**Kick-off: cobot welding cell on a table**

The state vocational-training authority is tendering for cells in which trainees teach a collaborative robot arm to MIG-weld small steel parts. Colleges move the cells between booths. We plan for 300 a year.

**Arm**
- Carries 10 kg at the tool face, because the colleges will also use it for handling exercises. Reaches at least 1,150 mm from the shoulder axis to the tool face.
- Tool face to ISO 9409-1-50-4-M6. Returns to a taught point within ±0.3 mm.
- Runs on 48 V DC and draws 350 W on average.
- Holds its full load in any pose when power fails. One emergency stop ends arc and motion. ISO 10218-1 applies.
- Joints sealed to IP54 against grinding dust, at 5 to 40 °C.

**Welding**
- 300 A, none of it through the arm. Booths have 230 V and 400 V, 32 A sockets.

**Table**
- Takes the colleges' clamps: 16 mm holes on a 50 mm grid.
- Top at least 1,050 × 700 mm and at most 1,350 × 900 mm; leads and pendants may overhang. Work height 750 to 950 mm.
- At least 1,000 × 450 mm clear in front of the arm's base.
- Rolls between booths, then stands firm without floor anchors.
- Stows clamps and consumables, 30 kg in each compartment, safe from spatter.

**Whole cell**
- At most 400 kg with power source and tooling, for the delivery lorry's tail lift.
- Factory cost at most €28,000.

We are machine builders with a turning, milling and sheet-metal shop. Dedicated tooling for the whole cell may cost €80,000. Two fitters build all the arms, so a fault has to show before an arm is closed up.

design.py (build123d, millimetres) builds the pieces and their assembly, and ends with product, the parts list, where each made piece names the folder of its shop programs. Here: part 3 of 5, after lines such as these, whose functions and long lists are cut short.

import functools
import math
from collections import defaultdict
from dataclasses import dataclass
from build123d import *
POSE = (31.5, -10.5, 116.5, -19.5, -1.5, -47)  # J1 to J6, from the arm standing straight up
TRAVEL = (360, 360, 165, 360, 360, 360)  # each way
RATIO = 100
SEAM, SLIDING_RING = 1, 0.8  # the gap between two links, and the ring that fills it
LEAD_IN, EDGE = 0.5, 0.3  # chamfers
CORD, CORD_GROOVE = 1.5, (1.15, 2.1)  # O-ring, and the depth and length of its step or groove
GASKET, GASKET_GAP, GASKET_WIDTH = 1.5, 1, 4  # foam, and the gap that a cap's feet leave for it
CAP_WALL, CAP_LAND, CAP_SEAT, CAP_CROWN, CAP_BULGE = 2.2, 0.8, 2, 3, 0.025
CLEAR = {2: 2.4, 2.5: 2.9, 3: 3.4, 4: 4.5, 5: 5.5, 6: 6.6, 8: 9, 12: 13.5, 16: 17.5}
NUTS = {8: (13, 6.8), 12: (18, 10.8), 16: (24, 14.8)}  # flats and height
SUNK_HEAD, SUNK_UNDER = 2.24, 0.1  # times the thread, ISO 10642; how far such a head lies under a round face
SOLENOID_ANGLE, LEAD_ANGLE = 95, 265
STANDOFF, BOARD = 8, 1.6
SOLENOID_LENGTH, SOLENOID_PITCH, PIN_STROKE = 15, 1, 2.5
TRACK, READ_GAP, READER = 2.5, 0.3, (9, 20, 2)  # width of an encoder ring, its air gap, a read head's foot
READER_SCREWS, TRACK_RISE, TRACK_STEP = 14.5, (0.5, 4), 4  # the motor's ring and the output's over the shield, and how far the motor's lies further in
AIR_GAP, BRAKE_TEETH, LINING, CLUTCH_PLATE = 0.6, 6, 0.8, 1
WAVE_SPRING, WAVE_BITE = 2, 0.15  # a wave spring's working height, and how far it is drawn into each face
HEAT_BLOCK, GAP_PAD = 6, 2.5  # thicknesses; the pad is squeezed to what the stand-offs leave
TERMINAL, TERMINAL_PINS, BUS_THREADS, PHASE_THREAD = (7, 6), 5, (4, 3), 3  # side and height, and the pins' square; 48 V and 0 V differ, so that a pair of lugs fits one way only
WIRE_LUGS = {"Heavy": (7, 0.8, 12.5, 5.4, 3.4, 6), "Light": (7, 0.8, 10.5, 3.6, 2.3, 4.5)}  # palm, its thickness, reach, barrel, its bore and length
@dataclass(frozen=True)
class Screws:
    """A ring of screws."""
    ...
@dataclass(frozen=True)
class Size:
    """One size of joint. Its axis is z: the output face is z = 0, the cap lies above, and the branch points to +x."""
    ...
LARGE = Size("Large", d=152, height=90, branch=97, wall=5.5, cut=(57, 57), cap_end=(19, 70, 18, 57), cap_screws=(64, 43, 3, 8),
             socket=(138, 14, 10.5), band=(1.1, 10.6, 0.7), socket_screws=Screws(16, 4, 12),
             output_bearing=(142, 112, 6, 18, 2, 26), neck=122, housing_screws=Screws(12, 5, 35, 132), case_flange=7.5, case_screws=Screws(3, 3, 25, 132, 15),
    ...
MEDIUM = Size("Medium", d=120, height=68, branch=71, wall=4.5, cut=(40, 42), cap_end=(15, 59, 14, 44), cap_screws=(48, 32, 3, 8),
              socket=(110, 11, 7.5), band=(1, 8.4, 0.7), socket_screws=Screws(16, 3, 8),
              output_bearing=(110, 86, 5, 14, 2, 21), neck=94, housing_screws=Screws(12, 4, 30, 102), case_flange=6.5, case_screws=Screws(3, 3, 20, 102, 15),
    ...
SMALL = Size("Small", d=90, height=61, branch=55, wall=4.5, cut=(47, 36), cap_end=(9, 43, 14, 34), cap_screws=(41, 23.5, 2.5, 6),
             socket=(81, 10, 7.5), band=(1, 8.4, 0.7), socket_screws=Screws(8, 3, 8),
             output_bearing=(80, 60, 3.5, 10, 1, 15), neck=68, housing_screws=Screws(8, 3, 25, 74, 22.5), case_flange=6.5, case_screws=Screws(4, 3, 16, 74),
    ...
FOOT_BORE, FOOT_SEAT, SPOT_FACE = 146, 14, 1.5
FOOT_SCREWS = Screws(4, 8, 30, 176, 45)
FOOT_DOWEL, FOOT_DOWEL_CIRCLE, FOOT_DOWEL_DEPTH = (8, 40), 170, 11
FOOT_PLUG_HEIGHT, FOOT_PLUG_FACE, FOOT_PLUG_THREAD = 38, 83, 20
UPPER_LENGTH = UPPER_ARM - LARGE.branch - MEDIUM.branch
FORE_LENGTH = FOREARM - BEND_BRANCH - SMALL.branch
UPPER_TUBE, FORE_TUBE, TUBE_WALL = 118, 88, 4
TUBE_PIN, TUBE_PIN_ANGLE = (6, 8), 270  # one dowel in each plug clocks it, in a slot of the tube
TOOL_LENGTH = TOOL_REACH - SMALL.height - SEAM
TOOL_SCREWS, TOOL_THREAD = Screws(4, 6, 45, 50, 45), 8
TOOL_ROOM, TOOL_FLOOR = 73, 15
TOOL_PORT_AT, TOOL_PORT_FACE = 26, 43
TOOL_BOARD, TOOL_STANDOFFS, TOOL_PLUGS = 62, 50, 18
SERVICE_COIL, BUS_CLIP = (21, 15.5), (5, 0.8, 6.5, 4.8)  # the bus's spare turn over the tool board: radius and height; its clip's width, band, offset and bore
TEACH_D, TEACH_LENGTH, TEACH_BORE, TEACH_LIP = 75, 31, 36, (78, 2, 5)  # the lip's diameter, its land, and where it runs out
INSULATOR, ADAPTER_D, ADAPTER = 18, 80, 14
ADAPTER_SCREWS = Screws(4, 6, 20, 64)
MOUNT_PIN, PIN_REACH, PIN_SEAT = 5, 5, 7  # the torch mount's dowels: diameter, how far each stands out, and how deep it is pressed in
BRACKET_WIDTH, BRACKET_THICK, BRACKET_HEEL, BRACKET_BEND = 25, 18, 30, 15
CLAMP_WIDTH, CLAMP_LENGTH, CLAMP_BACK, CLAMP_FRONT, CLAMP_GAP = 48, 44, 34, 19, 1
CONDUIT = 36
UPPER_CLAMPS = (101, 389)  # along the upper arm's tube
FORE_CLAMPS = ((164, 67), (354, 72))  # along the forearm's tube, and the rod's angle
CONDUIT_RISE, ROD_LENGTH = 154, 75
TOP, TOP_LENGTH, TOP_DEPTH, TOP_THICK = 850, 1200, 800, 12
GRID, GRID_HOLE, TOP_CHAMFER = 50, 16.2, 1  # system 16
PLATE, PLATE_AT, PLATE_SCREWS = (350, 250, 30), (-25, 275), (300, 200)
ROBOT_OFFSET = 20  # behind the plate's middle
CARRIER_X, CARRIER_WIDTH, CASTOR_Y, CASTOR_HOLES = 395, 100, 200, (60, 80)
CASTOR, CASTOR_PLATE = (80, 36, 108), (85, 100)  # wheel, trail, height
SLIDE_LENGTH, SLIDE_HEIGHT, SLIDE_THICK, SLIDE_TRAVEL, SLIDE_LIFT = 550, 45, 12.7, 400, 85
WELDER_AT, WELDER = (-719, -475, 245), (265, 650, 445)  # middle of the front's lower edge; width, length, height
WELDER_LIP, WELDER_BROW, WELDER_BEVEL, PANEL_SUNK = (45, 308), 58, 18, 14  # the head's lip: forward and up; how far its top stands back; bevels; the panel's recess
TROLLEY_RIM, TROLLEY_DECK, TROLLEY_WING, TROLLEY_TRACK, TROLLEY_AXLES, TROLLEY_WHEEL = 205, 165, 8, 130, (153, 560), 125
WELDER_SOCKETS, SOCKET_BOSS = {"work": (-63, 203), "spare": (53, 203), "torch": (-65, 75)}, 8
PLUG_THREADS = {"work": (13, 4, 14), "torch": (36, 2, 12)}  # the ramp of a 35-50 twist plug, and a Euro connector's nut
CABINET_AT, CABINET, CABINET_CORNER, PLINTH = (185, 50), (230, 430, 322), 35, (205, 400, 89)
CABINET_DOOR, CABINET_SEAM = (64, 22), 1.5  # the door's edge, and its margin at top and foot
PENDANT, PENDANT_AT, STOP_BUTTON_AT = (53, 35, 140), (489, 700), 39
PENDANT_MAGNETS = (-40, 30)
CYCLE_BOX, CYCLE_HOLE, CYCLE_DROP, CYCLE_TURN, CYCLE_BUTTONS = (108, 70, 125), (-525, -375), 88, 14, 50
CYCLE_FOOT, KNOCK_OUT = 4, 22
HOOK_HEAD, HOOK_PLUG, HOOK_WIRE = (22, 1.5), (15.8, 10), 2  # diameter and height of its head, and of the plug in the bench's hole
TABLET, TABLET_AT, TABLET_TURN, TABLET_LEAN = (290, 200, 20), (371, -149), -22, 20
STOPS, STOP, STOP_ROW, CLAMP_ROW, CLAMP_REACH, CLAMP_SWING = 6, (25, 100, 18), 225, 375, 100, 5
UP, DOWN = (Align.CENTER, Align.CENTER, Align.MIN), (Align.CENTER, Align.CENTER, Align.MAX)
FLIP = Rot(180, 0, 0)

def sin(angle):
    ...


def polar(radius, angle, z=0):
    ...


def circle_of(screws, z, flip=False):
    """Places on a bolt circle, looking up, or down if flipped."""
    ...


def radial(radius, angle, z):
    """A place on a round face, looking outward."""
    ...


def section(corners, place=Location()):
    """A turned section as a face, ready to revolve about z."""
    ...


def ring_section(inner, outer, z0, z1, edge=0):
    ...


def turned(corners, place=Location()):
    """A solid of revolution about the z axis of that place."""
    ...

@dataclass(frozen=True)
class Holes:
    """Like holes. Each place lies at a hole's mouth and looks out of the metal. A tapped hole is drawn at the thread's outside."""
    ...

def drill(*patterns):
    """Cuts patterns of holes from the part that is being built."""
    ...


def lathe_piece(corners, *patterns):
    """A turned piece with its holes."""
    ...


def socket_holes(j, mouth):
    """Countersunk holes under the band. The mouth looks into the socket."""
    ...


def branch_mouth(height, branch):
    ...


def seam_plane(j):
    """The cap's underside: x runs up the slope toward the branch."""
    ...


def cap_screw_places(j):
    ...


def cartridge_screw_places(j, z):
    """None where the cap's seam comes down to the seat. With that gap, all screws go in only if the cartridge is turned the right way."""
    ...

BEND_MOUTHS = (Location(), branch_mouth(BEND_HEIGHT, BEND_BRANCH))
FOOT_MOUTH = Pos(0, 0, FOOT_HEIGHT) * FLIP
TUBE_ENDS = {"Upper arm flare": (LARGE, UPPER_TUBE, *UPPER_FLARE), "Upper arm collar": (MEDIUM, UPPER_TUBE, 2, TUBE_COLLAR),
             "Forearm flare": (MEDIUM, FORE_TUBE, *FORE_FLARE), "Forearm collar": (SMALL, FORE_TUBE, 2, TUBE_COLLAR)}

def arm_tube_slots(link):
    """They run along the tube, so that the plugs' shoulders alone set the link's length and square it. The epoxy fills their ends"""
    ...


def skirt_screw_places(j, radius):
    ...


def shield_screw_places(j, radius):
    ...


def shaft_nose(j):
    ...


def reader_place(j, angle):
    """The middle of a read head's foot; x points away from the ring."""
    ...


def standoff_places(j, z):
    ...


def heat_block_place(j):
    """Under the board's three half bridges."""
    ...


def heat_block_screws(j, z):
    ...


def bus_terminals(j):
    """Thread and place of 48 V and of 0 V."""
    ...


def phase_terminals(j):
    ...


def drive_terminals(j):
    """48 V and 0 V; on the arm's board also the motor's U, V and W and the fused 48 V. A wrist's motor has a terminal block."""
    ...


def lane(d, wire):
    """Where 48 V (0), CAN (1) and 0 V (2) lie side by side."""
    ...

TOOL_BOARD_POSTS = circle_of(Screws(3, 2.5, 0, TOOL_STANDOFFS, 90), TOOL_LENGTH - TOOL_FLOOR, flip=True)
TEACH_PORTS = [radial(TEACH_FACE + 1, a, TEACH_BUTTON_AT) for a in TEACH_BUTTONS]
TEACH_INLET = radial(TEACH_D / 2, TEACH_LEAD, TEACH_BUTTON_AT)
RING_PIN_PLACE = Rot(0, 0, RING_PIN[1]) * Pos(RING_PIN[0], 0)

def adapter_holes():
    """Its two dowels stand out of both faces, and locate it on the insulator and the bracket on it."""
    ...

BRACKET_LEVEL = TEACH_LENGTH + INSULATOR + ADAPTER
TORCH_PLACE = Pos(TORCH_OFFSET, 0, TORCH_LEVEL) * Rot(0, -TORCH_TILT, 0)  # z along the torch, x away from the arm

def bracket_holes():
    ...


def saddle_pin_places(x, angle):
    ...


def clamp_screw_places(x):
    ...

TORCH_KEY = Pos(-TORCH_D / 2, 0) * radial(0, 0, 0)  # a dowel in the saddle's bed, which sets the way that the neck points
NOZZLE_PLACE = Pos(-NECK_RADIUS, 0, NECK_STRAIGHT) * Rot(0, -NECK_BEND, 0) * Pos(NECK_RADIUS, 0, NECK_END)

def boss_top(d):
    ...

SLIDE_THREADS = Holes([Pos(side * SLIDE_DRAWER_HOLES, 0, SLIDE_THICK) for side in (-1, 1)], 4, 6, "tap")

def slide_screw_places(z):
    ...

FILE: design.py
def make_drawer_rail():
    with BuildPart() as rail:
        with BuildSketch(Plane.YZ):
            with Locations((0, SLIDE_THICK)):
                Rectangle(SLIDE_HEIGHT - 12.2, 6, align=(Align.CENTER, Align.MAX))
            with Locations((SLIDE_HEIGHT / 2 - 6, 9.5), (6 - SLIDE_HEIGHT / 2, 9.5)):
                Circle(2.05, mode=Mode.SUBTRACT)
        extrude(amount=SLIDE_LENGTH / 2, both=True)
        with Locations((7 - SLIDE_LENGTH / 2, 10, 3)):
            Box(10, 6, 4, align=UP)  # the lug between the stops
        drill(SLIDE_THREADS, Holes(slide_screw_places(SLIDE_THICK), 8, 6))
    return rail.part


def castor_screw_places(z):
    return [Pos(sx * CASTOR_HOLES[0] / 2, sy * CASTOR_HOLES[1] / 2, z) * FLIP for sx in (-1, 1) for sy in (-1, 1)]


def make_castor_plate():
    with BuildPart() as plate:
        with BuildSketch():
            RectangleRounded(*CASTOR_PLATE, 8)
        extrude(amount=-3)
        revolve(section([(0, -3), (58, -3), (58, -8), (12, -8), (12, -15.7), (18, -15.7), (18, -18), (0, -18)]), Axis.Z)  # upper race and king pin
        drill(Holes(castor_screw_places(-3), CLEAR[8], 3))
    return plate.part


def make_castor_fork(wheel, trail, height):
    """Swivels about z; the wheel trails toward +y."""
    with BuildPart() as fork:
        with BuildSketch(Plane.YZ):
            with Locations((trail, wheel / 2 - height)):
                Circle(13)
            with Locations((0, -17)):
                Rectangle(64, 8)
            make_hull()
        extrude(amount=22.5, both=True)
        with Locations((0, 0, -15.5)):
            Box(40, 200, 200, align=DOWN, mode=Mode.SUBTRACT)
        revolve(section(ring_section(0, 64, -13, -8.1)), Axis.Z)
        Cylinder(6.1, 32, mode=Mode.SUBTRACT)
        with Locations(Pos(0, trail, wheel / 2 - height) * Rot(0, 90, 0)):
            Cylinder(5, 56)
    return fork.part


def make_wheel(d):
    tyre, web = 0.76 * d, 8
    return lathe_piece([(10.1, -19.8), (22, -19.8), (22, -web), (tyre, -web), (tyre, -15), (d, -15, 4), (d, 15, 4), (tyre, 15), (tyre, web), (22, web), (22, 19.8), (10.1, 19.8)])


def make_levelling_foot():
    """The top of its hexagon is z = 0."""
    with BuildPart() as foot:
        revolve(section([(0, -28), (60, -28), (60, -23.5), (24, -13), (12, -9), (12, 80, 1), (0, 80)]), Axis.Z)
        with BuildSketch():
            RegularPolygon(8.5, 6, major_radius=False)
        extrude(amount=-7)
    return foot.part


# ---------------------------------------------------------------- power source and trolley, bought: outsides only, fronts toward -y

def side_profile(points, width):
    """A block of that width along x, from its outline in y and z."""
    with BuildPart() as block:
        with BuildSketch(Plane.YZ):
            Polygon(*points, align=None)
        extrude(amount=width / 2, both=True)
    return block.part


def welder_seam():
    """Where the moulded front meets the steel case."""
    return [(10, 0), (10, WELDER_LIP[1] - 20), (WELDER_BROW + 8, WELDER[2] - 22), (WELDER_BROW + 70, WELDER[2] - 22), (WELDER_BROW + 70, WELDER[2])]


PANEL_TILT = math.degrees(math.atan2(WELDER_LIP[0] + WELDER_BROW, WELDER[2] - WELDER_LIP[1]))
WELDER_PANEL = Pos(0, (WELDER_BROW - WELDER_LIP[0]) / 2, (WELDER[2] + WELDER_LIP[1]) / 2) * Rot(90 - PANEL_TILT, 0, 0) * Pos(0, 0, -PANEL_SUNK)


def on_front(x, z, out=0):
    return Pos(x, -out, z) * Rot(90, 0, 0)


def make_welder_case():
    width, length, height = WELDER
    with BuildPart() as case:
        add(side_profile([*welder_seam(), (length, height), (length, 0)], width))
        chamfer(case.edges().filter_by(Axis.Y).group_by(Axis.Z)[-1], WELDER_BEVEL)
        with Locations(*[(side * width / 2, 70, 102 + 11 * k) for k in range(6) for side in (-1, 1)]):
            with GridLocations(0, 30, 1, 3):
                Box(6, 26, 6, mode=Mode.SUBTRACT)  # side vents, with two ribs between them
        with Locations(*[Pos(0, y, 0) * radial(width / 2, 0, z) for y, z in ((28, 240), (26, 12), (244, 14))]):
            Cylinder(5, 3, align=UP)  # screw heads
        with Locations(*[(side * 66, WELDER_BROW + 77, height) for side in (-1, 1)]):
            Cylinder(5, 3, align=UP)
        with Locations(*[Pos(WELDER_BEVEL - width / 2, y, height) * Rot(90, 0, 0) for y in (WELDER_BROW + 92, length - 110)]):
            Cylinder(5, 40)  # hinges of the wire feeder's door
        with Locations((width / 2, 240, height / 2)):
            Box(2, 1.5, height, mode=Mode.SUBTRACT)  # the seam of the side door
    return case.part


def welder_threads():
    return [Holes([on_front(*WELDER_SOCKETS[name], SOCKET_BOSS)], d, length + 2, "tap", pitch=pitch) for name, (d, pitch, length) in PLUG_THREADS.items()]

def make_welder_front():
    width, _, height = WELDER
    forward, lip = WELDER_LIP
    with BuildPart() as front:
        add(side_profile([(0, 0), (0, lip - 38), (-forward, lip - 8), (-forward, lip), (WELDER_BROW, height), *welder_seam()[::-1]], width))
        with BuildSketch(Plane.XY):
            with Locations((0, -forward)):
                Polygon((-width / 2 + 30, 0), (width / 2 - 30, 0), (width / 2, forward), (width / 2, 200), (-width / 2, 200), (-width / 2, forward), align=None)
        extrude(amount=height, mode=Mode.INTERSECT)
        with Locations(*[Pos(side * width / 2, 0, height) * Rot(0, 45, 0) for side in (-1, 1)]):
            Box(1.4 * WELDER_BEVEL, 300, 1.4 * WELDER_BEVEL, mode=Mode.SUBTRACT)
        with Locations(*[WELDER_PANEL * Pos(side * width / 2, 0, PANEL_SUNK) * Rot(0, 45, 0) for side in (-1, 1)]):
            Box(2 * WELDER_BEVEL, 190, 2 * WELDER_BEVEL, mode=Mode.SUBTRACT)  # the head's bevelled cheeks
        with BuildSketch(WELDER_PANEL):
            RectangleRounded(190, 130, 8)
        extrude(amount=30, taper=-30, mode=Mode.SUBTRACT)
        with Locations((60, 0, 86)):
            with GridLocations(46, 0, 2, 1):
                with Locations(*[(0, 0, 11 * k) for k in range(-6, 7)]):
                    Box(43, 8, 5, mode=Mode.SUBTRACT)  # grille, with a rib down its middle
        with Locations(*[on_front(x, z) for x, z in ((101, 237), (-6, 150), (-37, 79), (-83, 8), (-65, 8), (51, 8), (69, 8))]):
            Cylinder(4, 2, align=UP)  # screw heads
        with Locations(*[on_front(*at) for at in WELDER_SOCKETS.values()]):
            Cylinder(24, SOCKET_BOSS, align=UP)
        drill(*welder_threads())
    return front.part


def make_welder_panel():
    with BuildPart() as panel:
        with BuildSketch():
            RectangleRounded(188, 128, 8)
        extrude(amount=2)
        with Locations((-22, 8, 2), (24, 8, 2)):
            Cone(14, 12, 18, align=UP)  # knobs
        with Locations((0, -42, 2)):
            with GridLocations(23, 0, 5, 1):
                Box(15, 15, 1, align=UP)  # keys
        with Locations((-48, -2, 2), (-48, 18, 2), (50, 18, 2)):
            Box(15, 15, 1, align=UP)
        with Locations((0, 0, 2)):
            with GridLocations(166, 108, 2, 2):
                Cylinder(4, 2, align=UP)
    return panel.part


def make_block(width, height, thick, corner):
    """A window, a lamp or a screen."""
    with BuildPart() as block:
        with BuildSketch():
            RectangleRounded(width, height, corner)
        extrude(amount=thick)
    return block.part


def make_welder_handle():
    with BuildPart() as handle:
        with BuildSketch():
            with Locations((0, -30)):
                RectangleRounded(160, 100, 25)
                RectangleRounded(130, 70, 12, mode=Mode.SUBTRACT)
        extrude(amount=12)
        with BuildSketch():
            RectangleRounded(110, 62, 8)
        extrude(amount=22, taper=10)
        with Locations((0, 0, 22)):
            with GridLocations(80, 34, 2, 2):
                Hole(4, 6)
    return handle.part


def make_weld_socket():
    with BuildPart() as socket:
        with BuildSketch():
            RegularPolygon(12, 6, major_radius=False)
        extrude(amount=14)
        revolve(section([(0, 0), (28, 0), (28, 14, 2), (13, 14), (13, 3), (0, 3)]), Axis.Z, mode=Mode.INTERSECT)
    return socket.part


def make_work_plug():
    pin, _, length = PLUG_THREADS["work"]
    return lathe_piece([(0, -length), (pin, -length), (pin, 0), (36, 0), (36, 45), (28, 52), (24, 85), (18, 95), (0, 95)])


def make_torch_plug():
    spigot, _, length = PLUG_THREADS["torch"]
    with BuildPart() as plug:
        revolve(section([(0, -length), (spigot, -length), (spigot, 0), (56, 0), (56, 28, 3), (50, 28), (50, 70), (42, 95), (42, 110), (0, 110)]), Axis.Z)
        with Locations(Pos(0, 0, 55) * Rot(-70, -40, 0), Pos(0, 0, 65) * Rot(0, -85, 0)):
            Cylinder(7, 58, align=UP)  # stubs for gas and trigger
    return plug.part


def make_p_clip(m, width, band, offset, bore):
    """Its tab lies on z = 0 round the origin, and the lead runs along x."""
    with BuildPart() as clip:
        with BuildSketch(Plane.YZ):
            with Locations((-offset, bore / 2 + band)):
                Circle(bore / 2 + band)
            with Locations((-offset, 0)):
                Rectangle(offset + width / 2, 2 * band, align=(Align.MIN, Align.MIN))
            with Locations((-offset, bore / 2 + band)):
                Circle(bore / 2, mode=Mode.SUBTRACT)
        extrude(amount=width / 2, both=True)
        drill(Holes([Pos(0, 0, 2 * band)], CLEAR[m], 2 * band))
    return clip.part


def make_lug(hole, palm, thick, reach, barrel, bore, length):
    """The palm lies on z = 0, and the lead leaves along +x."""
    with BuildPart() as lug:
        with BuildSketch():
            Circle(palm / 2)
            with Locations((palm / 4, 0)):
                Rectangle(palm / 2, palm)
            Circle(hole / 2, mode=Mode.SUBTRACT)
        extrude(amount=thick)
        with BuildSketch(Plane.YZ.offset(palm / 2)):
            RectangleRounded(palm, thick, 0.2 * thick, align=(Align.CENTER, Align.MIN))
        with BuildSketch(Plane.YZ.offset(reach - length)):
            RectangleRounded(barrel, barrel, barrel / 2 - 0.02, align=(Align.CENTER, Align.MIN))
        loft()
        with Locations(Pos(reach, 0, barrel / 2) * Rot(0, 90, 0)):
            Cylinder(barrel / 2, length, align=DOWN)
            Cylinder(bore / 2, length, align=DOWN, mode=Mode.SUBTRACT)
        with Locations((reach - length + 1.3, 0, barrel)):
            Cylinder(bore / 12, barrel, mode=Mode.SUBTRACT)  # sight hole
    return lug.part


def make_mains_plug(d, length, cord):
    """CEE 7/7, with its two pins. Its cord leaves along +z."""
    with BuildPart() as plug:
        revolve(section([(0, 0), (36.8, 0), (36.8, 17.5), (d, 17.5), (d, 21.5), (20, 38), (cord + 5, 38), (cord + 2, length), (0, length)]), Axis.Z)
        with GridLocations(0, 19, 1, 2):
            Cylinder(2.4, 19, align=DOWN)
    return plug.part


def make_welder_mains_plug(d, length, cord):
    """IEC 60309, 32 A: three phases, neutral and earth in a shroud."""
    with BuildPart() as plug:
        revolve(section([(0, 46), (57, 46), (57, 0), (63, 0), (63, 46), (d, 46), (d, 60), (58, 70), (52, 125), (38, 135), (cord + 20, length, 3), (0, length)]), Axis.Z)
        with Locations((0, 0, 46)):
            with PolarLocations(15, 5):
                Cylinder(3, 38, align=DOWN)
    return plug.part


TROLLEY_CASTORS = [Pos(side * TROLLEY_TRACK, y, TROLLEY_DECK - TROLLEY_WING) for side in (-1, 1) for y in TROLLEY_AXLES]


def trolley_screw_places(z):
    return [p * Pos(0, 0, -z) * FLIP for p in castor_screw_places(0)]


def make_trolley():
    """A pan under the power source, with a wing over each pair of wheels. The floor is z = 0."""
    width, length, _ = WELDER
    with BuildPart() as trolley:
        add(side_profile([(-6, WELDER_AT[2]), (-6, TROLLEY_RIM), (length, TROLLEY_RIM), (length, WELDER_AT[2])], width + 6))
        add(side_profile([(-6, TROLLEY_RIM), (45, TROLLEY_DECK), (length, TROLLEY_DECK), (length, TROLLEY_RIM)], 180))
        with BuildSketch(Plane.XY.offset(TROLLEY_DECK)):
            for y in TROLLEY_AXLES:
                with Locations((0, y)):
                    Polygon((-90, -105), (90, -105), (184, -45), (184, 35), (118, 75), (-118, 75), (-184, 35), (-184, -45), align=None)
        extrude(amount=-TROLLEY_WING)
        seats = [place * p for place in TROLLEY_CASTORS for p in trolley_screw_places(TROLLEY_WING)]
        drill(Holes([p for p in seats if abs(p.position.X) > TROLLEY_TRACK], CLEAR[8], TROLLEY_WING))
        with Locations(*[p.position for p in seats if abs(p.position.X) < TROLLEY_TRACK]):
            Cone(8, 4, 4, align=UP)  # heads of the castors' inner bolts
    return trolley.part


TROLLEY_THREADS = Holes(trolley_screw_places(0), 8, 8, "tap")


def make_trolley_fork():
    """With its plate; the wheel trails toward -y."""
    with BuildPart() as fork:
        add(make_castor_fork(TROLLEY_WHEEL, CASTOR[1], TROLLEY_DECK - TROLLEY_WING), rotation=(0, 0, 180))
        with BuildSketch():
            RectangleRounded(*CASTOR_PLATE, 8)
        extrude(amount=-TROLLEY_THREADS.depth)
        Cylinder(29, 9, align=DOWN)
        drill(TROLLEY_THREADS)
    return fork.part


# ---------------------------------------------------------------- control box, pendants and tablet, bought: outsides only

def make_cabinet():
    width, length, height = CABINET
    with BuildPart() as cabinet:
        with BuildSketch():
            RectangleRounded(width, length, CABINET_CORNER)
        extrude(amount=height)
        face = Pos(-15, -length / 2, 221) * Rot(90, 0, 0)
        with BuildSketch(face):
            RectangleRounded(142, 140, 6)
            RectangleRounded(140, 138, 5, mode=Mode.SUBTRACT)
        extrude(amount=-1.5, mode=Mode.SUBTRACT)  # the seam of the filter's cover
        with Locations(face):
            with GridLocations(64, 17, 2, 6):
                Wedge(44, 12, 5, 4, 0, 40, 0.5, align=UP)  # louvres
            with PolarLocations(63, 4):
                Cylinder(3, 1.5, align=UP)
        edge, margin = CABINET_DOOR
        with BuildPart(mode=Mode.SUBTRACT):  # the seam of the door, which wraps round both corners of its side
            with BuildSketch(Plane.XZ):
                with Locations((edge + width / 2, height / 2)):
                    Rectangle(width, height - 2 * margin)
                    Rectangle(width - 2 * CABINET_SEAM, height - 2 * (margin + CABINET_SEAM), mode=Mode.SUBTRACT)
            extrude(amount=length, both=True)
            with BuildSketch():
                RectangleRounded(width - 2 * CABINET_SEAM, length - 2 * CABINET_SEAM, CABINET_CORNER - CABINET_SEAM)
            extrude(amount=height, mode=Mode.SUBTRACT)
        with Locations(Pos(0, 155, 0) * radial(width / 2, 0, height / 2)):
            Cylinder(11, 6, align=UP)  # its lock
    return cabinet.part


def make_bow(span, rise, d, nuts=False):
    """A handle or loop of round bar that stands on z = 0."""
    with BuildPart() as bow:
        with BuildLine(Plane.XZ):
            FilletPolyline((-span / 2, 0), (-span / 2, rise), (span / 2, rise), (span / 2, 0), radius=min(0.4 * span, rise / 2))
        with BuildSketch():
            with Locations((-span / 2, 0)):
                Circle(d / 2)
        sweep()
        if nuts:
            with BuildSketch():
                with GridLocations(span, 0, 2, 1):
                    RegularPolygon(d, 6, major_radius=False)
            extrude(amount=0.8 * d)
    return bow.part


def make_plinth():
    width, length, height = PLINTH
    with BuildPart() as plinth:
        with BuildSketch(Plane.XZ):
            with Locations((0, height / 2)):
                RectangleRounded(width, height, 18)
        extrude(amount=length / 2, both=True)
        with BuildSketch(Plane.XZ.offset(length / 2)):
            with Locations((0, height / 2)):
                RectangleRounded(width - 24, height - 24, 8)
        extrude(amount=-20, mode=Mode.SUBTRACT)
        with Locations(on_front(20, 34, length / 2 - 20)):
            Cylinder(6, 4, align=UP)  # the mains lamp
        for x, z, wide, high in ((-30, 34, 14, 7), (-12, 34, 14, 7), (-72, 20, 22, 5)):
            with Locations(on_front(x, z, length / 2 - 20)):
                Box(wide, high, 16, mode=Mode.SUBTRACT)  # sockets and the card slot
    return plinth.part


def make_stop_pendant():
    """Its back, with two magnets, is z = 0."""
    width, depth, height = PENDANT
    with BuildPart() as pendant:
        add(make_block(width, height, depth, 8))
        chamfer(pendant.edges().group_by(Axis.Z)[-1], 2)
        with Locations((0, -38, depth)):
            with GridLocations(22, 20, 2, 2):
                Cylinder(6, 1.2, align=UP)  # keys
        drill(Holes([Pos(0, y, 0) * FLIP for y in PENDANT_MAGNETS], 20.1, 3))
        with Locations(*[(17, 10 - 8 * k, depth) for k in range(3)]):
            Cylinder(2, 0.6, align=UP)  # lamps
        with Locations((-width / 2, -48, depth / 2)):
            Box(6, 24, depth - 10)  # the side key
        gland = Pos(-6, -height / 2, depth / 2) * Rot(90, 0, 0)
        with BuildSketch(gland):
            RegularPolygon(8, 6, major_radius=False)
        extrude(amount=10)
        with Locations(gland):
            Cylinder(7, 18, align=UP)
    return pendant.part


def make_stop_collar():
    return lathe_piece([(0, 0), (40, 0), (40, 5), (32, 12), (0, 12)])


def make_stop_button():
    return lathe_piece([(0, 0), (20, 0), (20, 6), (32, 8), (32, 15), (24, 20), (0, 21)])


def make_cycle_box():
    """Its top is z = 0."""
    width, depth, height = CYCLE_BOX
    with BuildPart() as box:
        with BuildSketch(Plane.XZ):
            with Locations((0, -height / 2)):
                RectangleRounded(width, height, 7)
        extrude(amount=depth / 2, both=True)
        with BuildSketch(Plane.XZ.offset(depth / 2 - 20)):
            with Locations((0, -height / 2)):
                RectangleRounded(width, height, 7)
                RectangleRounded(width - 2, height - 2, 6, mode=Mode.SUBTRACT)
        extrude(amount=1, mode=Mode.SUBTRACT)  # the lid's seam
        with Locations(on_front(0, -height / 2, depth / 2)):
            with GridLocations(width - 16, height - 16, 2, 2):
                Hole(4, 5)
                with Locations((0, 0, -5)):
                    Cone(3, 2, 3, align=UP)  # the lid's screws
        with BuildSketch(Plane.XZ.offset(-depth / 2)):  # its back stands on four feet
            with Locations((0, -height / 2)):
                Rectangle(width, height - 32)
                Rectangle(width - 32, height)
        extrude(amount=CYCLE_FOOT, mode=Mode.SUBTRACT)
        with BuildSketch(Plane.XY, Plane.XY.offset(-height)):  # knock-outs in both ends
            with GridLocations(width / 2 - 10, 0, 2, 1):
                Circle(KNOCK_OUT / 2)
                Circle(KNOCK_OUT / 2 - 1, mode=Mode.SUBTRACT)
        extrude(amount=0.5, both=True, mode=Mode.SUBTRACT)
    return box.part


def make_cycle_button():
    return lathe_piece([(0, 0), (30, 0), (30, 9, 1.5), (24, 9), (24, 11, 1), (0, 11)])


def make_hook():
    """Drops into a hole of the bench top, whose face is z = 0, as far as its head."""
    (head, rim), (plug, depth), low = HOOK_HEAD, HOOK_PLUG, -CYCLE_DROP + 31
    with BuildPart() as hook:
        with BuildLine(Plane.XZ):
            FilletPolyline((0, -depth), (0, -depth - 5), (-5, -depth - 14), (-5, low), (5, low), (5, low + 14), radius=3.5)
        with BuildSketch(Plane.XY.offset(-depth)):
            Circle(HOOK_WIRE / 2)
        sweep()
        revolve(section([(0, -depth), (plug, -depth, 1), (plug, 0), (head, 0), (head, rim, LEAD_IN), (0, rim)]), Axis.Z)
    return hook.part


def make_tablet_case():
    """It leans back on its stand; the table is z = 0."""
    width, height, thick = TABLET
    with BuildPart() as case:
        with Locations(TABLET_FACE * Pos(0, 0, -thick)):
            add(make_block(width, height, thick, 18))
        with Locations(TABLET_FACE * Pos(0, 0, -2)):
            add(make_block(width - 30, height - 30, 2, 5), mode=Mode.SUBTRACT)
        with Locations(TABLET_FACE * Pos(0, height / 2, -thick / 2)):
            with GridLocations(135, 0, 2, 1):
                Box(50, 6, thick, mode=Mode.SUBTRACT)  # windows for its keys
        with Locations(TABLET_FACE * Pos(0, 0, -thick / 2)):
            with GridLocations(width, 0, 2, 1):
                Box(6, height - 90, thick, mode=Mode.SUBTRACT)  # between the corner bumpers
        root = (TABLET_FACE * Pos(0, 10, 1 - thick)).position
        add(side_profile([(root.Y, root.Z), (root.Y + 95, 0), (root.Y + 89, 0), (root.Y - 3, root.Z - 7)], 90))
        with BuildSketch():  # the hand strap
            with Locations(Pos(115, 143) * Rot(0, 0, -TABLET_TURN)):
                SlotOverall(200, 62)
                SlotOverall(196, 58, mode=Mode.SUBTRACT)
        extrude(amount=26)
    return case.part


TABLET_FACE = Pos(0, 0, TABLET[2] * sin(TABLET_LEAN)) * Rot(90 - TABLET_LEAN, 0, 0) * Pos(0, TABLET[1] / 2, 0)


# ---------------------------------------------------------------- what lies on the bench, bought

def make_table_stop():
    """Its bolt stands at the origin."""
    width, length, height = STOP
    with BuildPart() as stop:
        with Locations((0, 22 - length / 2, 0)):
            Box(width, length, height, align=UP)
        with BuildSketch():
            with Locations((0, 22 - length / 2)):
                SlotOverall(length - 12, GRID_HOLE, rotation=90)
        extrude(amount=height, mode=Mode.SUBTRACT)
    return stop.part


def make_clamping_bolt():
    return lathe_piece([(0, -STOP[2] - TOP_THICK), (16, -STOP[2] - TOP_THICK, 1), (16, 0), (24, 0), (24, 14), (19, 21), (8, 21), (8, 15), (0, 15)])


def make_screw_clamp(level):
    """A post in a hole of the top, an arm at that level, and a spindle with its pad."""
    with BuildPart() as clamp:
        revolve(section([(0, -TOP_THICK), (16, -TOP_THICK, 1), (16, 0), (20, 0), (20, level + 8, 2), (0, level + 8)]), Axis.Z)
        add(side_profile([(14, level - 20), (14, level + 4), (-30, level + 8), (-CLAMP_REACH, level + 6), (-CLAMP_REACH, level - 8), (-30, level - 10)], 12))
        add(turned([(0, 0), (20, 0), (20, 5), (10, 12), (10, level - 10), (20, level - 10, 2), (20, level + 10, 2), (10, level + 10), (10, 90), (0, 90)], Pos(0, -CLAMP_REACH, 0)))
    return clamp.part


def make_clamp_handle():
    return lathe_piece([(0, 0), (21, 0, 1), (21, 22), (20, 24), (27, 62), (28, 90), (24, 101), (14, 107), (0, 108)])


def make_magnet_square(height, thick):
    shape = [(0, 0), (0.85, 0), (0.85, 0.75), (0.56, 1), (0.54, 0.9), (0.5, 0.9), (0.46, 0.97), (-0.15, 0.36), (-0.15, 0.15)]
    with BuildPart() as square:
        add(side_profile([(y * height, z * height) for y, z in shape], thick))
        with Locations(Pos(0, 0.42 * height, 0.39 * height) * Rot(0, 90, 0)):
            Cylinder(0.12 * height, thick, mode=Mode.SUBTRACT)
        with Locations(*[Pos(0, y * height, z * height) * Rot(0, 90, 0) for y, z in ((-0.03, 0.24), (0.74, 0.1), (0.74, 0.7), (0.38, 0.76))]):
            Cylinder(0.025 * height, thick + 2)  # rivets
    return square.part


def make_pointer():
    """The spike that the torch's tool point is taught on."""
    return lathe_piece([(0, 0), (44, 0), (44, 22, 1), (24, 22), (24, 37), (44, 37, 1), (44, 46), (28, 53), (28, 121, 2), (10, 121), (8, 136), (0.6, 149), (0, 149)])


def make_spare_tip():
    return lathe_piece([(1.2, -20), (8, -20), (8, -12), (12, -12), (12, 10), (5, 20), (1.2, 20)])


def make_offcut():
    return lathe_piece(ring_section(53, 60, 0, 35))


# ---------------------------------------------------------------- where each copy goes, and how it gets there

PLACES, BODIES = defaultdict(list), defaultdict(list, bench=[])
JOINS, JOINTS, END_STOPS, COUPLES, DRIVES, CABLES = [], [], [], [], [], []
ALONG_X, ALONG_Y, ALONG_Z, BACK_X, BACK_Y, BACK_Z = (1, 0, 0), (0, 1, 0), (0, 0, 1), (-1, 0, 0), (0, -1, 0), (0, 0, -1)
WORLD = Location()


def point(frame, x=0, y=0, z=0):
    return (frame * Pos(x, y, z)).position


def heading(frame, way=ALONG_Z):
    return point(frame, *way) - frame.position


def fit(name, body, *places):
    """Sets copies of a piece on a body, and gives their names."""
    names = [f"{name}-{len(PLACES[name]) + k + 1}" for k in range(len(places))]
    PLACES[name] += places
    BODIES[body] += names
    return names


def put(copies, frame=WORLD, way=ALONG_Z, travel=40):
    return {"put": copies, "from": heading(frame, way), "travel": travel}


def group(name, steps, frame, way, travel):
    """Builds something aside, and brings it in."""
    return [{"group": name, "steps": steps}, put([f"@{name}"], frame, way, travel)]


def screw_in(kind, m, length, body, places, well=15, locked=True):
    """Screws that all go in the same way."""
    return put(fit(f"{kind} M{m}x{length}{', thread lock' if locked else ''}", body, *places), places[0], ALONG_Z, length + well)


def screw_ring(screws, body, frame, z, flip=False, kind="Cap screw"):
    return screw_in(kind, screws.thread, screws.length, body, [frame * p for p in circle_of(screws, z, flip)])


def join(kind, first, *others):
    JOINS.extend([first[0], other[0], kind] for other in others)


def add_joint(name, kind, on, moves, frame, way=ALONG_Z, **more):
    JOINTS.append({"name": name, "type": kind, "on": on, "moves": moves, "at": frame.position, "axis": heading(frame, way), **more})


def add_slide(name, on, frame, way, stroke, between, **more):
    add_joint(name, "slide", on, name, frame, way, range=[0, stroke], **more)
    END_STOPS.extend({"joint": name, "at": end, "between": between} for end in (0, stroke))


# ---------------------------------------------------------------- the arm's frames

def mouth(j):
    return branch_mouth(j.height, j.branch)


MATE = Pos(0, 0, -SEAM) * FLIP  # from a socket's mouth to the module that plugs into it, and back
FOOT_PLACE = Pos(PLATE_AT[0], PLATE_AT[1] + ROBOT_OFFSET, TOP + PLATE[2])


@dataclass(frozen=True)
class Module:
    """A joint in its place."""
    name: str
    size: Size
    housing: Location
    output: Location
    housing_body: str
    output_body: str


def turning_housing(name, size, socket, angle, on, moves):
    return Module(name, size, socket * MATE * Rot(0, 0, angle), socket * MATE, moves, on)


def turning_output(name, size, socket, angle, on, moves):
    housing = socket * mouth(size).inverse()
    return Module(name, size, housing, housing * Rot(0, 0, angle), on, moves)


BASE = turning_housing("base", LARGE, FOOT_PLACE * FOOT_MOUTH, POSE[0] + 180, "bench", "shoulder link")
SHOULDER = turning_housing("shoulder", LARGE, BASE.housing * mouth(LARGE), -POSE[1], "shoulder link", "upper arm")
UPPER_PLACE = SHOULDER.housing * mouth(LARGE) * FLIP
ELBOW = turning_output("elbow", MEDIUM, UPPER_PLACE * Pos(0, 0, UPPER_LENGTH), 180 - POSE[2], "upper arm", "forearm")
BEND_PLACE = ELBOW.output * MATE
FORE_PLACE = BEND_PLACE * BEND_MOUTHS[1] * FLIP
WRIST_1 = turning_output("wrist 1", SMALL, FORE_PLACE * Pos(0, 0, FORE_LENGTH), POSE[3], "forearm", "first wrist link")
WRIST_2 = turning_output("wrist 2", SMALL, WRIST_1.output * MATE, -90 - POSE[4], "first wrist link", "second wrist link")
WRIST_3 = turning_output("wrist 3", SMALL, WRIST_2.output * MATE, POSE[5], "second wrist link", "tool")
MODULES = (BASE, SHOULDER, ELBOW, WRIST_1, WRIST_2, WRIST_3)
SENSES = (ALONG_Z, BACK_Z, BACK_Z, ALONG_Z, BACK_Z, ALONG_Z)  # the way each axis counts
FLANGE_PLACE = WRIST_3.output * MATE
TOOL_FACE = FLANGE_PLACE * Pos(0, 0, TOOL_LENGTH)
TOOL_BOARD_PLACE = FLANGE_PLACE * Pos(0, 0, TOOL_LENGTH - TOOL_FLOOR - STANDOFF) * FLIP
TORCH = TOOL_FACE * TORCH_PLACE


# ---------------------------------------------------------------- the joints

def fit_bearing(bearing, place, inner_body, outer_body):
    return fit(f"Bearing {bearing[0]} inner ring", inner_body, place), fit(f"Bearing {bearing[0]} outer ring", outer_body, place)


@dataclass(frozen=True)
class Lug:
    """A wire's crimped ring lug, on a terminal of a board."""
    kind: str
    terminal: tuple
    top: float  # of its palm, over the board
    place: Location

    @property
    def end(self):
        return point(self.place, WIRE_LUGS[self.kind][2], 0, WIRE_LUGS[self.kind][3] / 2)


def lug(d, face, terminal, toward, layer=0, turned_over=False):
    """For a wire of that diameter, which comes from over a point of the board's face."""
    kind, (x, y) = "Heavy" if d > 2.5 else "Light", terminal[1]
    thick, angle = WIRE_LUGS[kind][1], math.degrees(math.atan2(toward[1] - y, toward[0] - x))
    top = TERMINAL[1] + (layer + 1) * thick
    return Lug(kind, terminal, top, face * Pos(x, y, top) * Rot(0, 0, angle) * (FLIP if turned_over else Pos(0, 0, -thick)))


def board_face(m):
    return m.housing * Pos(0, 0, m.size.board_top)


def motor_lead(j, phase):
    """Where it rises through the end shield's notch."""
    return tuple(point(Rot(0, 0, LEAD_ANGLE), j.motor[0] / 2 - j.wires[2] / 2 - 0.4, 1.05 * j.wires[2] * (phase - 1)))[:2]


def motor_lugs(m):
    return [lug(m.size.wires[2], board_face(m), terminal, motor_lead(m.size, phase)) for phase, terminal in enumerate(phase_terminals(m.size))]


def branch_lugs(m):
    """The bus's two pairs of lugs lie back to back, so that what flows on to the next joint doesn't pass through the board."""
    return [lug(m.size.wires[1], board_face(m), (thread, (x, y)), (x + 1, y), turned_over=True) for thread, (x, y) in bus_terminals(m.size)]


def centre_lugs(m):
    d, (plus, minus), fused = m.size.wires[0], bus_terminals(m.size), drive_terminals(m.size)[-1]
    return [lug(d, board_face(m), fused if m is ELBOW else plus, (0, lane(d, 0)), layer=m is not ELBOW), lug(d, board_face(m), minus, (0, lane(d, 2)), layer=1)]


TOOL_BOARD_FACE = TOOL_BOARD_PLACE * Pos(0, 0, BOARD)
BUS_CLIP_PLACE = TOOL_BOARD_FACE * Pos(0, -TOOL_STANDOFFS / 2, STANDOFF) * Rot(0, 0, 180)


def fit_drive_board(m, name):
    """The board with its terminals, screwed down, and the motor's leads on them."""
    j, body, face = m.size, m.housing_body, board_face(m)
    board, posts = fit(name, body, face * Pos(0, 0, -BOARD)), [fit(f"Screw terminal M{thread}", body, face * Pos(at)) for thread, at in drive_terminals(j)]
    if j is SMALL:
        posts.append(fit("Motor terminal block", body, face * Pos(j.terminals[1][:2])))
    join("solder", board, *posts)
    return [*group(f"{m.name} board", [{"put": board}, put([copy for copy, in posts], face, ALONG_Z, 12)], face, ALONG_Z, 30),
            screw_in("Button screw", 2.5, 6, body, [face * p for p in standoff_places(j, 0)]), *([] if j is SMALL else screw_down(body, face, motor_lugs(m)))]


def screw_down(body, face, *layers):
    """Layers of lugs, and one screw in each of their terminals."""
    steps = [put([fit(f"{lug.kind} lug M{lug.terminal[0]}{part}", body, lug.place)[0] for lug in layer for part in ("", " sleeve")], face, ALONG_Z, 12) for layer in layers]
    tops = {lug.terminal: lug.top for layer in layers for lug in layer}
    return steps + [screw_in("Button screw", m, 6, body, [face * Pos(*at, top)], well=4) for (m, at), top in tops.items()]


def build_module(m):
    """Fits all of one joint but its cap, and gives the steps that build it."""
    j, frame, still, turning, rotor, brake = m.size, m.housing, m.housing_body, m.output_body, f"{m.name} rotor", f"{m.name} brake"

    def part(name, body=still, z=0, base=frame):
        return fit(f"{j.name} {name}", body, base * Pos(0, 0, z))

    def back(copies, travel=j.shield_back):
        return put(copies, frame, ALONG_Z, travel)

    def front(copies, travel=j.shield_back):
        return put(copies, frame, BACK_Z, travel)

    carrier, seal, stack, shield = part("stator carrier"), part("lip seal", z=j.spline_back), part("stator stack"), part("end shield")
    windings = fit(f"{j.name} end windings", still, frame * Pos(0, 0, j.stack_front) * FLIP, frame * Pos(0, 0, j.stack_front + j.motor[1]))
    shaft, magnets, cam = part("rotor shaft", rotor), part("magnet ring", rotor), part("wave generator", rotor)
    front_inner, front_outer = fit_bearing(j.bearing, frame * Pos(0, 0, j.front_bearing), rotor, still)
    rear_inner, rear_outer = fit_bearing(j.rear, frame * Pos(0, 0, j.rear_bearing), rotor, still)
    steady_inner, steady_outer = fit_bearing(j.steady, frame * Pos(0, 0, shaft_nose(j) - 1.5 - j.steady[3]), turning, rotor)
    inner_race, tube, cup = (part(name, turning, base=m.output) for name in ("inner race", "output shaft", "flexspline"))
    motor_ring, output_ring = part("motor encoder ring", rotor, j.motor_track), part("output encoder ring", turning, j.output_track, m.output)
    solenoid_place = frame * Pos(polar(j.brake[3], SOLENOID_ANGLE, j.shield_back))
    solenoid, pin = part("brake solenoid", base=solenoid_place), part("brake pin", brake, base=solenoid_place)
    readers, block = [frame * reader_place(j, angle) for angle, *_ in j.readers], frame * heat_block_place(j)
    kind = "Wrist" if j is SMALL else "Arm"
    heat_block, gap_pad = fit(f"{kind} heat block", still, block), fit(f"{kind} gap pad", still, block * Pos(0, 0, (HEAT_BLOCK + STANDOFF) / 2))
    join("glue", heat_block, gap_pad)  # by its adhesive side
    join("press", carrier, seal)
    join("press", shaft, front_inner, rear_inner, cam)
    join("press", cam, steady_outer)
    join("press", tube, inner_race)
    join("glue", carrier, stack)
    join("glue", shield, rear_outer)
    join("glue", shaft, magnets, motor_ring)
    join("glue", tube, output_ring)  # the encoders' rings in low-strength compound, from which a puller frees them

    clutch = (("brake spring", j.clutch_seat), ("pressure ring", j.clutch_seat + WAVE_SPRING), ("brake lining", j.brake_front - LINING), ("brake ring", j.brake_front),
              ("brake lining", j.preload_seat - LINING), ("preload ring", j.preload_seat))
    rotor_steps = [{"put": shaft}, front(magnets), front(front_inner + front_outer, 40), *[back(part(name, rotor, z), 30) for name, z in clutch],
                   screw_ring(j.brake_screws, rotor, frame, j.preload_seat + CLUTCH_PLATE, kind="Cap screw" if j is SMALL else "Button screw")]
    output_steps = [{"put": inner_race + part("outer race")}, front(tube, j.shield_back + 20), back(cup), screw_ring(j.cup_screws, turning, m.output, j.output_bearing[5] + j.gear[6])]
    # The wave generator's thrust, 270, 165 and 85 N either way at peak torque, goes from a shoulder of the rotor shaft through a bearing
    # to the carrier's shoulder or the end shield's lip. Carrier, rotor and shield are gauged, and the shim is picked to leave the end play.
    motor_steps = [{"put": carrier}, back(stack + windings), back(part("bearing shim", z=j.thrust_seat)), *group(f"{m.name} rotor", rotor_steps, frame, ALONG_Z, j.shield_back),
                   # The rear bearing is pressed on by its inner ring, through the shield's lip, with the rotor standing on its nose
                   *group(f"{m.name} end shield", [{"put": shield}, front(rear_inner + rear_outer, 30)], frame, ALONG_Z, 30),
                   *[screw_in("Countersunk screw", 3, 8, still, [frame * p]) for p in shield_screw_places(j, j.sleeve / 2 - SUNK_UNDER)], front(seal, 40),
                   *group(f"{m.name} wave generator", [{"put": cam}, front(steady_inner + steady_outer, 20)], frame, BACK_Z, 40)]
    # Both splines go together first, while the cup is round, and are greased. The wave generator comes last, turned slowly as it enters.
    cartridge = [{"put": part("gear case")}, back(part("circular spline"), 20), screw_ring(j.spline_screws, still, frame, j.spline_front - j.spline_seat, True),
                 *group(f"{m.name} output", output_steps, frame, BACK_Z, j.shield_back), screw_ring(j.case_screws, still, frame, j.output_bearing[2], True),
                 *group(f"{m.name} motor", motor_steps, frame, ALONG_Z, j.shield_back),
                 *[screw_in("Countersunk screw", 3, j.skirt_screw, still, [frame * p]) for p in skirt_screw_places(j, j.sleeve / 2 - SUNK_UNDER)],
                 back(motor_ring, 20), back(fit("Motor read head", still, readers[0]), 20), back(output_ring, 20), back(fit("Output read head", still, readers[1]), 20),
                 screw_in("Cap screw", 2, 6, still, [p * Pos(0, side * READER_SCREWS / 2, READER[2]) for p in readers for side in (-1, 1)]),
                 back(solenoid + pin, 30), back(fit("Standoff", still, *[frame * p for p in standoff_places(j, j.shield_back)]), 20),
                 back(heat_block, 20), screw_in("Countersunk screw", 3, 12, still, [block * p for p in heat_block_screws(j, HEAT_BLOCK)]),
                 back(gap_pad, 20), *fit_drive_board(m, f"{kind} drive board")]

    index = MODULES.index(m)
    on, moves = (turning, still) if j is LARGE else (still, turning)
    add_joint(m.name, "hinge", on, moves, frame, SENSES[index], range=[-TRAVEL[index] - POSE[index], TRAVEL[index] - POSE[index]])
    add_joint(rotor, "hinge", still, rotor, frame * Pos(0, 0, j.stack_front), SENSES[index])
    add_slide(brake, still, solenoid_place, BACK_Z, PIN_STROKE, pin + solenoid, holds_by=pin + solenoid)
    COUPLES.append({"follows": rotor, "drive": m.name, "ratio": RATIO if moves == still else -RATIO, "between": cam + cup, "unit": True})
    DRIVES.append({"joint": m.name, "by": stack + magnets, "rated": j.rating[0], "peak": j.rating[1], "speed": j.rating[2], "brake": True})
    race_seal = [front(part("race O-ring", z=j.race_middle), 20)] if j is SMALL else []
    # The carrier's skirt, and the faces that the cartridge's and the output flange's screws clamp, are laid in anaerobic sealant
    # A wrist's board fills the housing's neck: its encoders' leads lie under it as the cartridge goes in, and are plugged in afterwards
    return [{"put": part("housing")}, *race_seal, *group(f"{m.name} cartridge", cartridge, frame, BACK_Z, j.shield_back + 30),
            screw_in("Cap screw", j.housing_screws.thread, j.housing_screws.length, still, [frame * p for p in cartridge_screw_places(j, j.output_bearing[2])]),
            front(part("output flange", turning, base=m.output), 20),
            screw_ring(j.output_screws, turning, m.output, j.output_bearing[4] - j.flange_floor, True), front(part("grommet", turning, base=m.output), 20),
            front(part("sliding ring", turning, -SEAM, m.output), 30), seat_o_ring(j, turning, m.output * MATE)]


def seat_o_ring(j, body, socket):
    return put(fit(f"{j.name} O-ring", body, socket * Pos(0, 0, j.socket[1] - CORD_GROOVE[1] / 2)), socket, ALONG_Z, 10)


def close_socket(j, body, socket):
    """The ring of screws between two modules, and the rubber band that is stretched over them."""
    screws = [screw_in("Countersunk screw", j.socket_screws.thread, j.socket_screws.length, body, [p]) for p in socket_holes(j, socket).places]
    return [*screws, {"put": fit(f"{j.name} band", body, socket), "in_place": "opened"}]


def close_cap(m):
    """The bus's wires are threaded one by one with their lugs and plugs on, gripped, and screwed down from above."""
    j, seam, face = m.size, m.housing * seam_plane(m.size).location, board_face(m)
    return [put(fit(f"{j.name} wire grip", m.housing_body, face), face, ALONG_Z, 12), *screw_down(m.housing_body, face, branch_lugs(m), centre_lugs(m)),
            put(fit(f"{j.name} gasket", m.housing_body, seam * Pos(0, 0, -(GASKET + GASKET_GAP) / 2)), seam, ALONG_Z, 60),
            put(fit(f"{j.name} cap", m.housing_body, seam), seam, ALONG_Z, 60),
            screw_in("Cap screw", *j.cap_screws[2:], m.housing_body, [seam * p * Pos(0, 0, CAP_SEAT) for p in cap_screw_places(j)], well=45, locked=False)]


def fit_pipe_clamp(name, body, place, tube=None):
    """A band and its rubber liner."""
    band, liner = fit(f"{name} clamp", body, place), fit(f"{name} clamp liner", body, place)
    join("clamp", liner, band, *[tube] if tube else [])
    return band + liner

def build_arm_tube(name, body, frame, length, clamps):
    """A tube with its clamps, bonded and dowelled to its two ends."""
    (low, _, _, flare_length), (high, *_) = TUBE_ENDS[f"{name} flare"], TUBE_ENDS[f"{name} collar"]
    far = frame * Pos(0, 0, length)
    flare, tube, collar = fit(f"{name} flare", body, frame), fit(f"{name} tube", body, frame * Pos(0, 0, flare_length)), fit(f"{name} collar", body, far * FLIP)
    join("glue", tube, flare, collar)  # epoxy
    holes = [frame * Pos(0, 0, flare_length) * p * Pos(0, 0, -SUNK_UNDER - TUBE_PIN[1]) for p, *_ in arm_tube_slots(name)]
    pins = [fit("Dowel pin {}x{}".format(*TUBE_PIN), body, p) for p in holes]
    for pin, end in zip(pins, (flare, collar)):
        join("press", pin, end)
    return [{"put": flare}, put(tube, frame), put(pins[0], holes[0]), *[put(fit_pipe_clamp(name, body, place, tube), frame, ALONG_Z, length) for place in clamps], put(collar, frame), put(pins[1], holes[1]),
            seat_o_ring(low, body, frame * FLIP * Pos(0, 0, -0.3)), seat_o_ring(high, body, far * Pos(0, 0, -0.3))]


UPPER_CLAMP_PLACES = [UPPER_PLACE * Pos(0, 0, z) * Rot(0, 0, -90) for z in UPPER_CLAMPS]
FORE_CLAMP_PLACES = [FORE_PLACE * Pos(0, 0, z) * Rot(0, 0, angle) for z, angle in FORE_CLAMPS]
CONDUIT_PLACES = [p * Pos(CONDUIT_RISE, 0, 0) * Rot(0, 0, 180) for p in FORE_CLAMP_PLACES]


def build_conduit_posts():
    steps = []
    for low, high in zip(FORE_CLAMP_PLACES, CONDUIT_PLACES):
        start, end = boss_top(FORE_TUBE), CONDUIT_RISE - boss_top(CONDUIT)
        rod = fit(f"Threaded rod M8x{ROD_LENGTH}", "forearm", low * radial((start + end + ROD_LENGTH) / 2, 0, 0))
        nuts = [fit("Nut M8", "forearm", low * radial(r, 0, 0)) for r in (start, end - NUTS[8][1])]
        steps += [put(copies, low, ALONG_X, ROD_LENGTH) for copies in (rod, *nuts, fit_pipe_clamp("Conduit", "forearm", high))]
    return steps


def build_tool():
    flange = fit("Tool flange", "tool", FLANGE_PLACE)
    socket_place, button_place = (FLANGE_PLACE * radial(TOOL_PORT_FACE, angle, TOOL_PORT_AT) for angle in (180, 0))
    socket, plug = fit("Tool socket", "tool", socket_place), fit("Tool plug", "tool", socket_place)
    posts = [FLANGE_PLACE * p for p in TOOL_BOARD_POSTS]
    inside = [{"put": flange}, put(socket, socket_place), put(fit("Guide button", "tool", button_place), button_place), put(fit("Standoff", "tool", *posts), posts[0]),
              put(fit("Tool board", "tool", TOOL_BOARD_PLACE), TOOL_BOARD_PLACE), screw_in("Button screw", 2.5, 6, "tool", [p * Pos(0, 0, STANDOFF + BOARD) for p in posts[1:]]),
              # The bus is plugged in, clipped and coiled here, on the bench. Its free ends are threaded up the hollow shaft as the flange goes on.
              put(fit("Standoff", "tool", BUS_CLIP_PLACE * Pos(0, 0, -STANDOFF)), TOOL_BOARD_PLACE), put(fit("Bus clip", "tool", BUS_CLIP_PLACE), TOOL_BOARD_PLACE),
              screw_in("Button screw", 2.5, 6, "tool", [BUS_CLIP_PLACE * Pos(0, 0, 2 * BUS_CLIP[1])])]
    dowel, ring = fit("Dowel pin 6x14", "tool", TOOL_FACE * Pos(TOOL_SCREWS.circle / 2, 0, -7)), fit("Teach ring", "tool", TOOL_FACE)
    inlet = TOOL_FACE * TEACH_INLET
    bush = fit("Cable bush", "tool", inlet)
    join("press", dowel, flange)
    join("press", bush, ring)
    buttons = [TOOL_FACE * p * Pos(0, 0, -1) for p in TEACH_PORTS]
    disc, bracket_place = TOOL_FACE * Pos(0, 0, TEACH_LENGTH + INSULATOR), TOOL_FACE * Pos(0, 0, BRACKET_LEVEL)
    saddle, cap, body = fit("Torch saddle", "tool", TORCH), fit("Torch clamp cap", "tool", TORCH), fit("Torch body", "tool", TORCH)
    torch = body + fit("Torch neck", "tool", TORCH) + [fit(name, "tool", TORCH * NOZZLE_PLACE)[0] for name in ("Tip adapter", "Gas nozzle", "Contact tip")]
    join("clamp", body, saddle, cap)
    feet, legs = ([bracket_place * p * Pos(0, 0, -BRACKET_THICK) * FLIP for p in holes.places] for holes in bracket_holes())
    adapter = fit("Torch adapter", "tool", disc)

    def pinned(piece, seat, *places):
        """Presses dowels that deep into holes, whose mouths are those places."""
        pins = fit(f"Dowel pin {MOUNT_PIN}x{seat + PIN_REACH}", "tool", *[p * Pos(0, 0, -seat) for p in places])
        join("press", piece, *[[pin] for pin in pins])
        return put(pins, places[0], ALONG_Z, 30)

    adapter_steps = [{"put": adapter}, pinned(adapter, ADAPTER + PIN_REACH, *[disc * p for p in adapter_holes()[2].places])]
    saddle_steps = [{"put": saddle}, pinned(saddle, PIN_SEAT, TORCH * TORCH_KEY), pinned(saddle, PIN_SEAT, *[TORCH * p for p in saddle_pin_places(-CLAMP_BACK, 180)])]
    return [*group("tool flange", inside, FLANGE_PLACE, ALONG_Z, 30), *close_socket(SMALL, "tool", FLANGE_PLACE), put(dowel, TOOL_FACE), put(ring, TOOL_FACE),
            *[put(fit("Push button", "tool", p), p) for p in buttons], put(bush, inlet), pinned(ring, PIN_SEAT, TOOL_FACE * RING_PIN_PLACE * Pos(0, 0, TEACH_LENGTH)),
            put(fit("Insulator", "tool", TOOL_FACE * Pos(0, 0, TEACH_LENGTH)), TOOL_FACE), screw_ring(TOOL_SCREWS, "tool", TOOL_FACE, TOOL_SCREWS.length - TOOL_THREAD),
            *group("torch adapter", adapter_steps, disc, ALONG_Z, 40), screw_ring(ADAPTER_SCREWS, "tool", disc, ADAPTER - 7),
            put(fit("Torch bracket", "tool", bracket_place), disc), screw_in("Cap screw", 8, 30, "tool", feet),
            *group("torch saddle", saddle_steps, TORCH, ALONG_X, 40), screw_in("Cap screw", 8, 30, "tool", legs), put(torch, TORCH, ALONG_X, 80), put(cap, TORCH, ALONG_X),
            screw_in("Cap screw", 4, 20, "tool", [TORCH * p for p in clamp_screw_places(CLAMP_FRONT - 8)]), put(plug, socket_place)]


FOOT_PLUG_PLACE = FOOT_PLACE * radial(FOOT_PLUG_FACE, 90, FOOT_PLUG_HEIGHT)


def build_arm(plate):
    dowels = fit("Dowel pin {}x{}".format(*FOOT_DOWEL), "bench", *[FOOT_PLACE * p for p in circle_of(Screws(2, 8, 0, FOOT_DOWEL_CIRCLE), -PLATE[2])])
    join("press", plate, dowels[:1], dowels[1:])
    steps = [put(dowels, travel=50), put(fit("Foot", "bench", FOOT_PLACE)), put(fit("Foot socket", "bench", FOOT_PLUG_PLACE), FOOT_PLUG_PLACE), screw_ring(FOOT_SCREWS, "bench", FOOT_PLACE, FOOT_SEAT)]
    for m in (BASE, SHOULDER):
        steps += [*group(m.name, build_module(m), m.housing, ALONG_Z, 40), *close_socket(LARGE, m.output_body, m.output * MATE)]
    steps += [*group("upper arm", build_arm_tube("Upper arm", "upper arm", UPPER_PLACE, UPPER_LENGTH, UPPER_CLAMP_PLACES), UPPER_PLACE, ALONG_Z, 40),
              *close_socket(LARGE, "upper arm", UPPER_PLACE * FLIP)]
    for m in MODULES[2:]:
        steps += [*group(m.name, build_module(m), m.housing, BACK_X, 30), *close_socket(m.size, m.housing_body, m.housing * mouth(m.size))]
        if m is ELBOW:
            steps += [put(fit("Elbow bend", "forearm", BEND_PLACE), BEND_PLACE), *close_socket(MEDIUM, "forearm", BEND_PLACE),
                      *group("forearm", build_arm_tube("Forearm", "forearm", FORE_PLACE, FORE_LENGTH, FORE_CLAMP_PLACES), FORE_PLACE, ALONG_Z, 40),
                      *close_socket(MEDIUM, "forearm", FORE_PLACE * FLIP)]
    return [*steps, *build_tool(), *[step for m in MODULES for step in close_cap(m)], *build_conduit_posts(), put(fit("Foot plug", "bench", FOOT_PLUG_PLACE), FOOT_PLUG_PLACE)]


# ---------------------------------------------------------------- the bench

def rail_place(x, y, z, way):
    return Location(Plane((x, y, z), x_dir=Vector(ALONG_Z).cross(Vector(way)), z_dir=way))
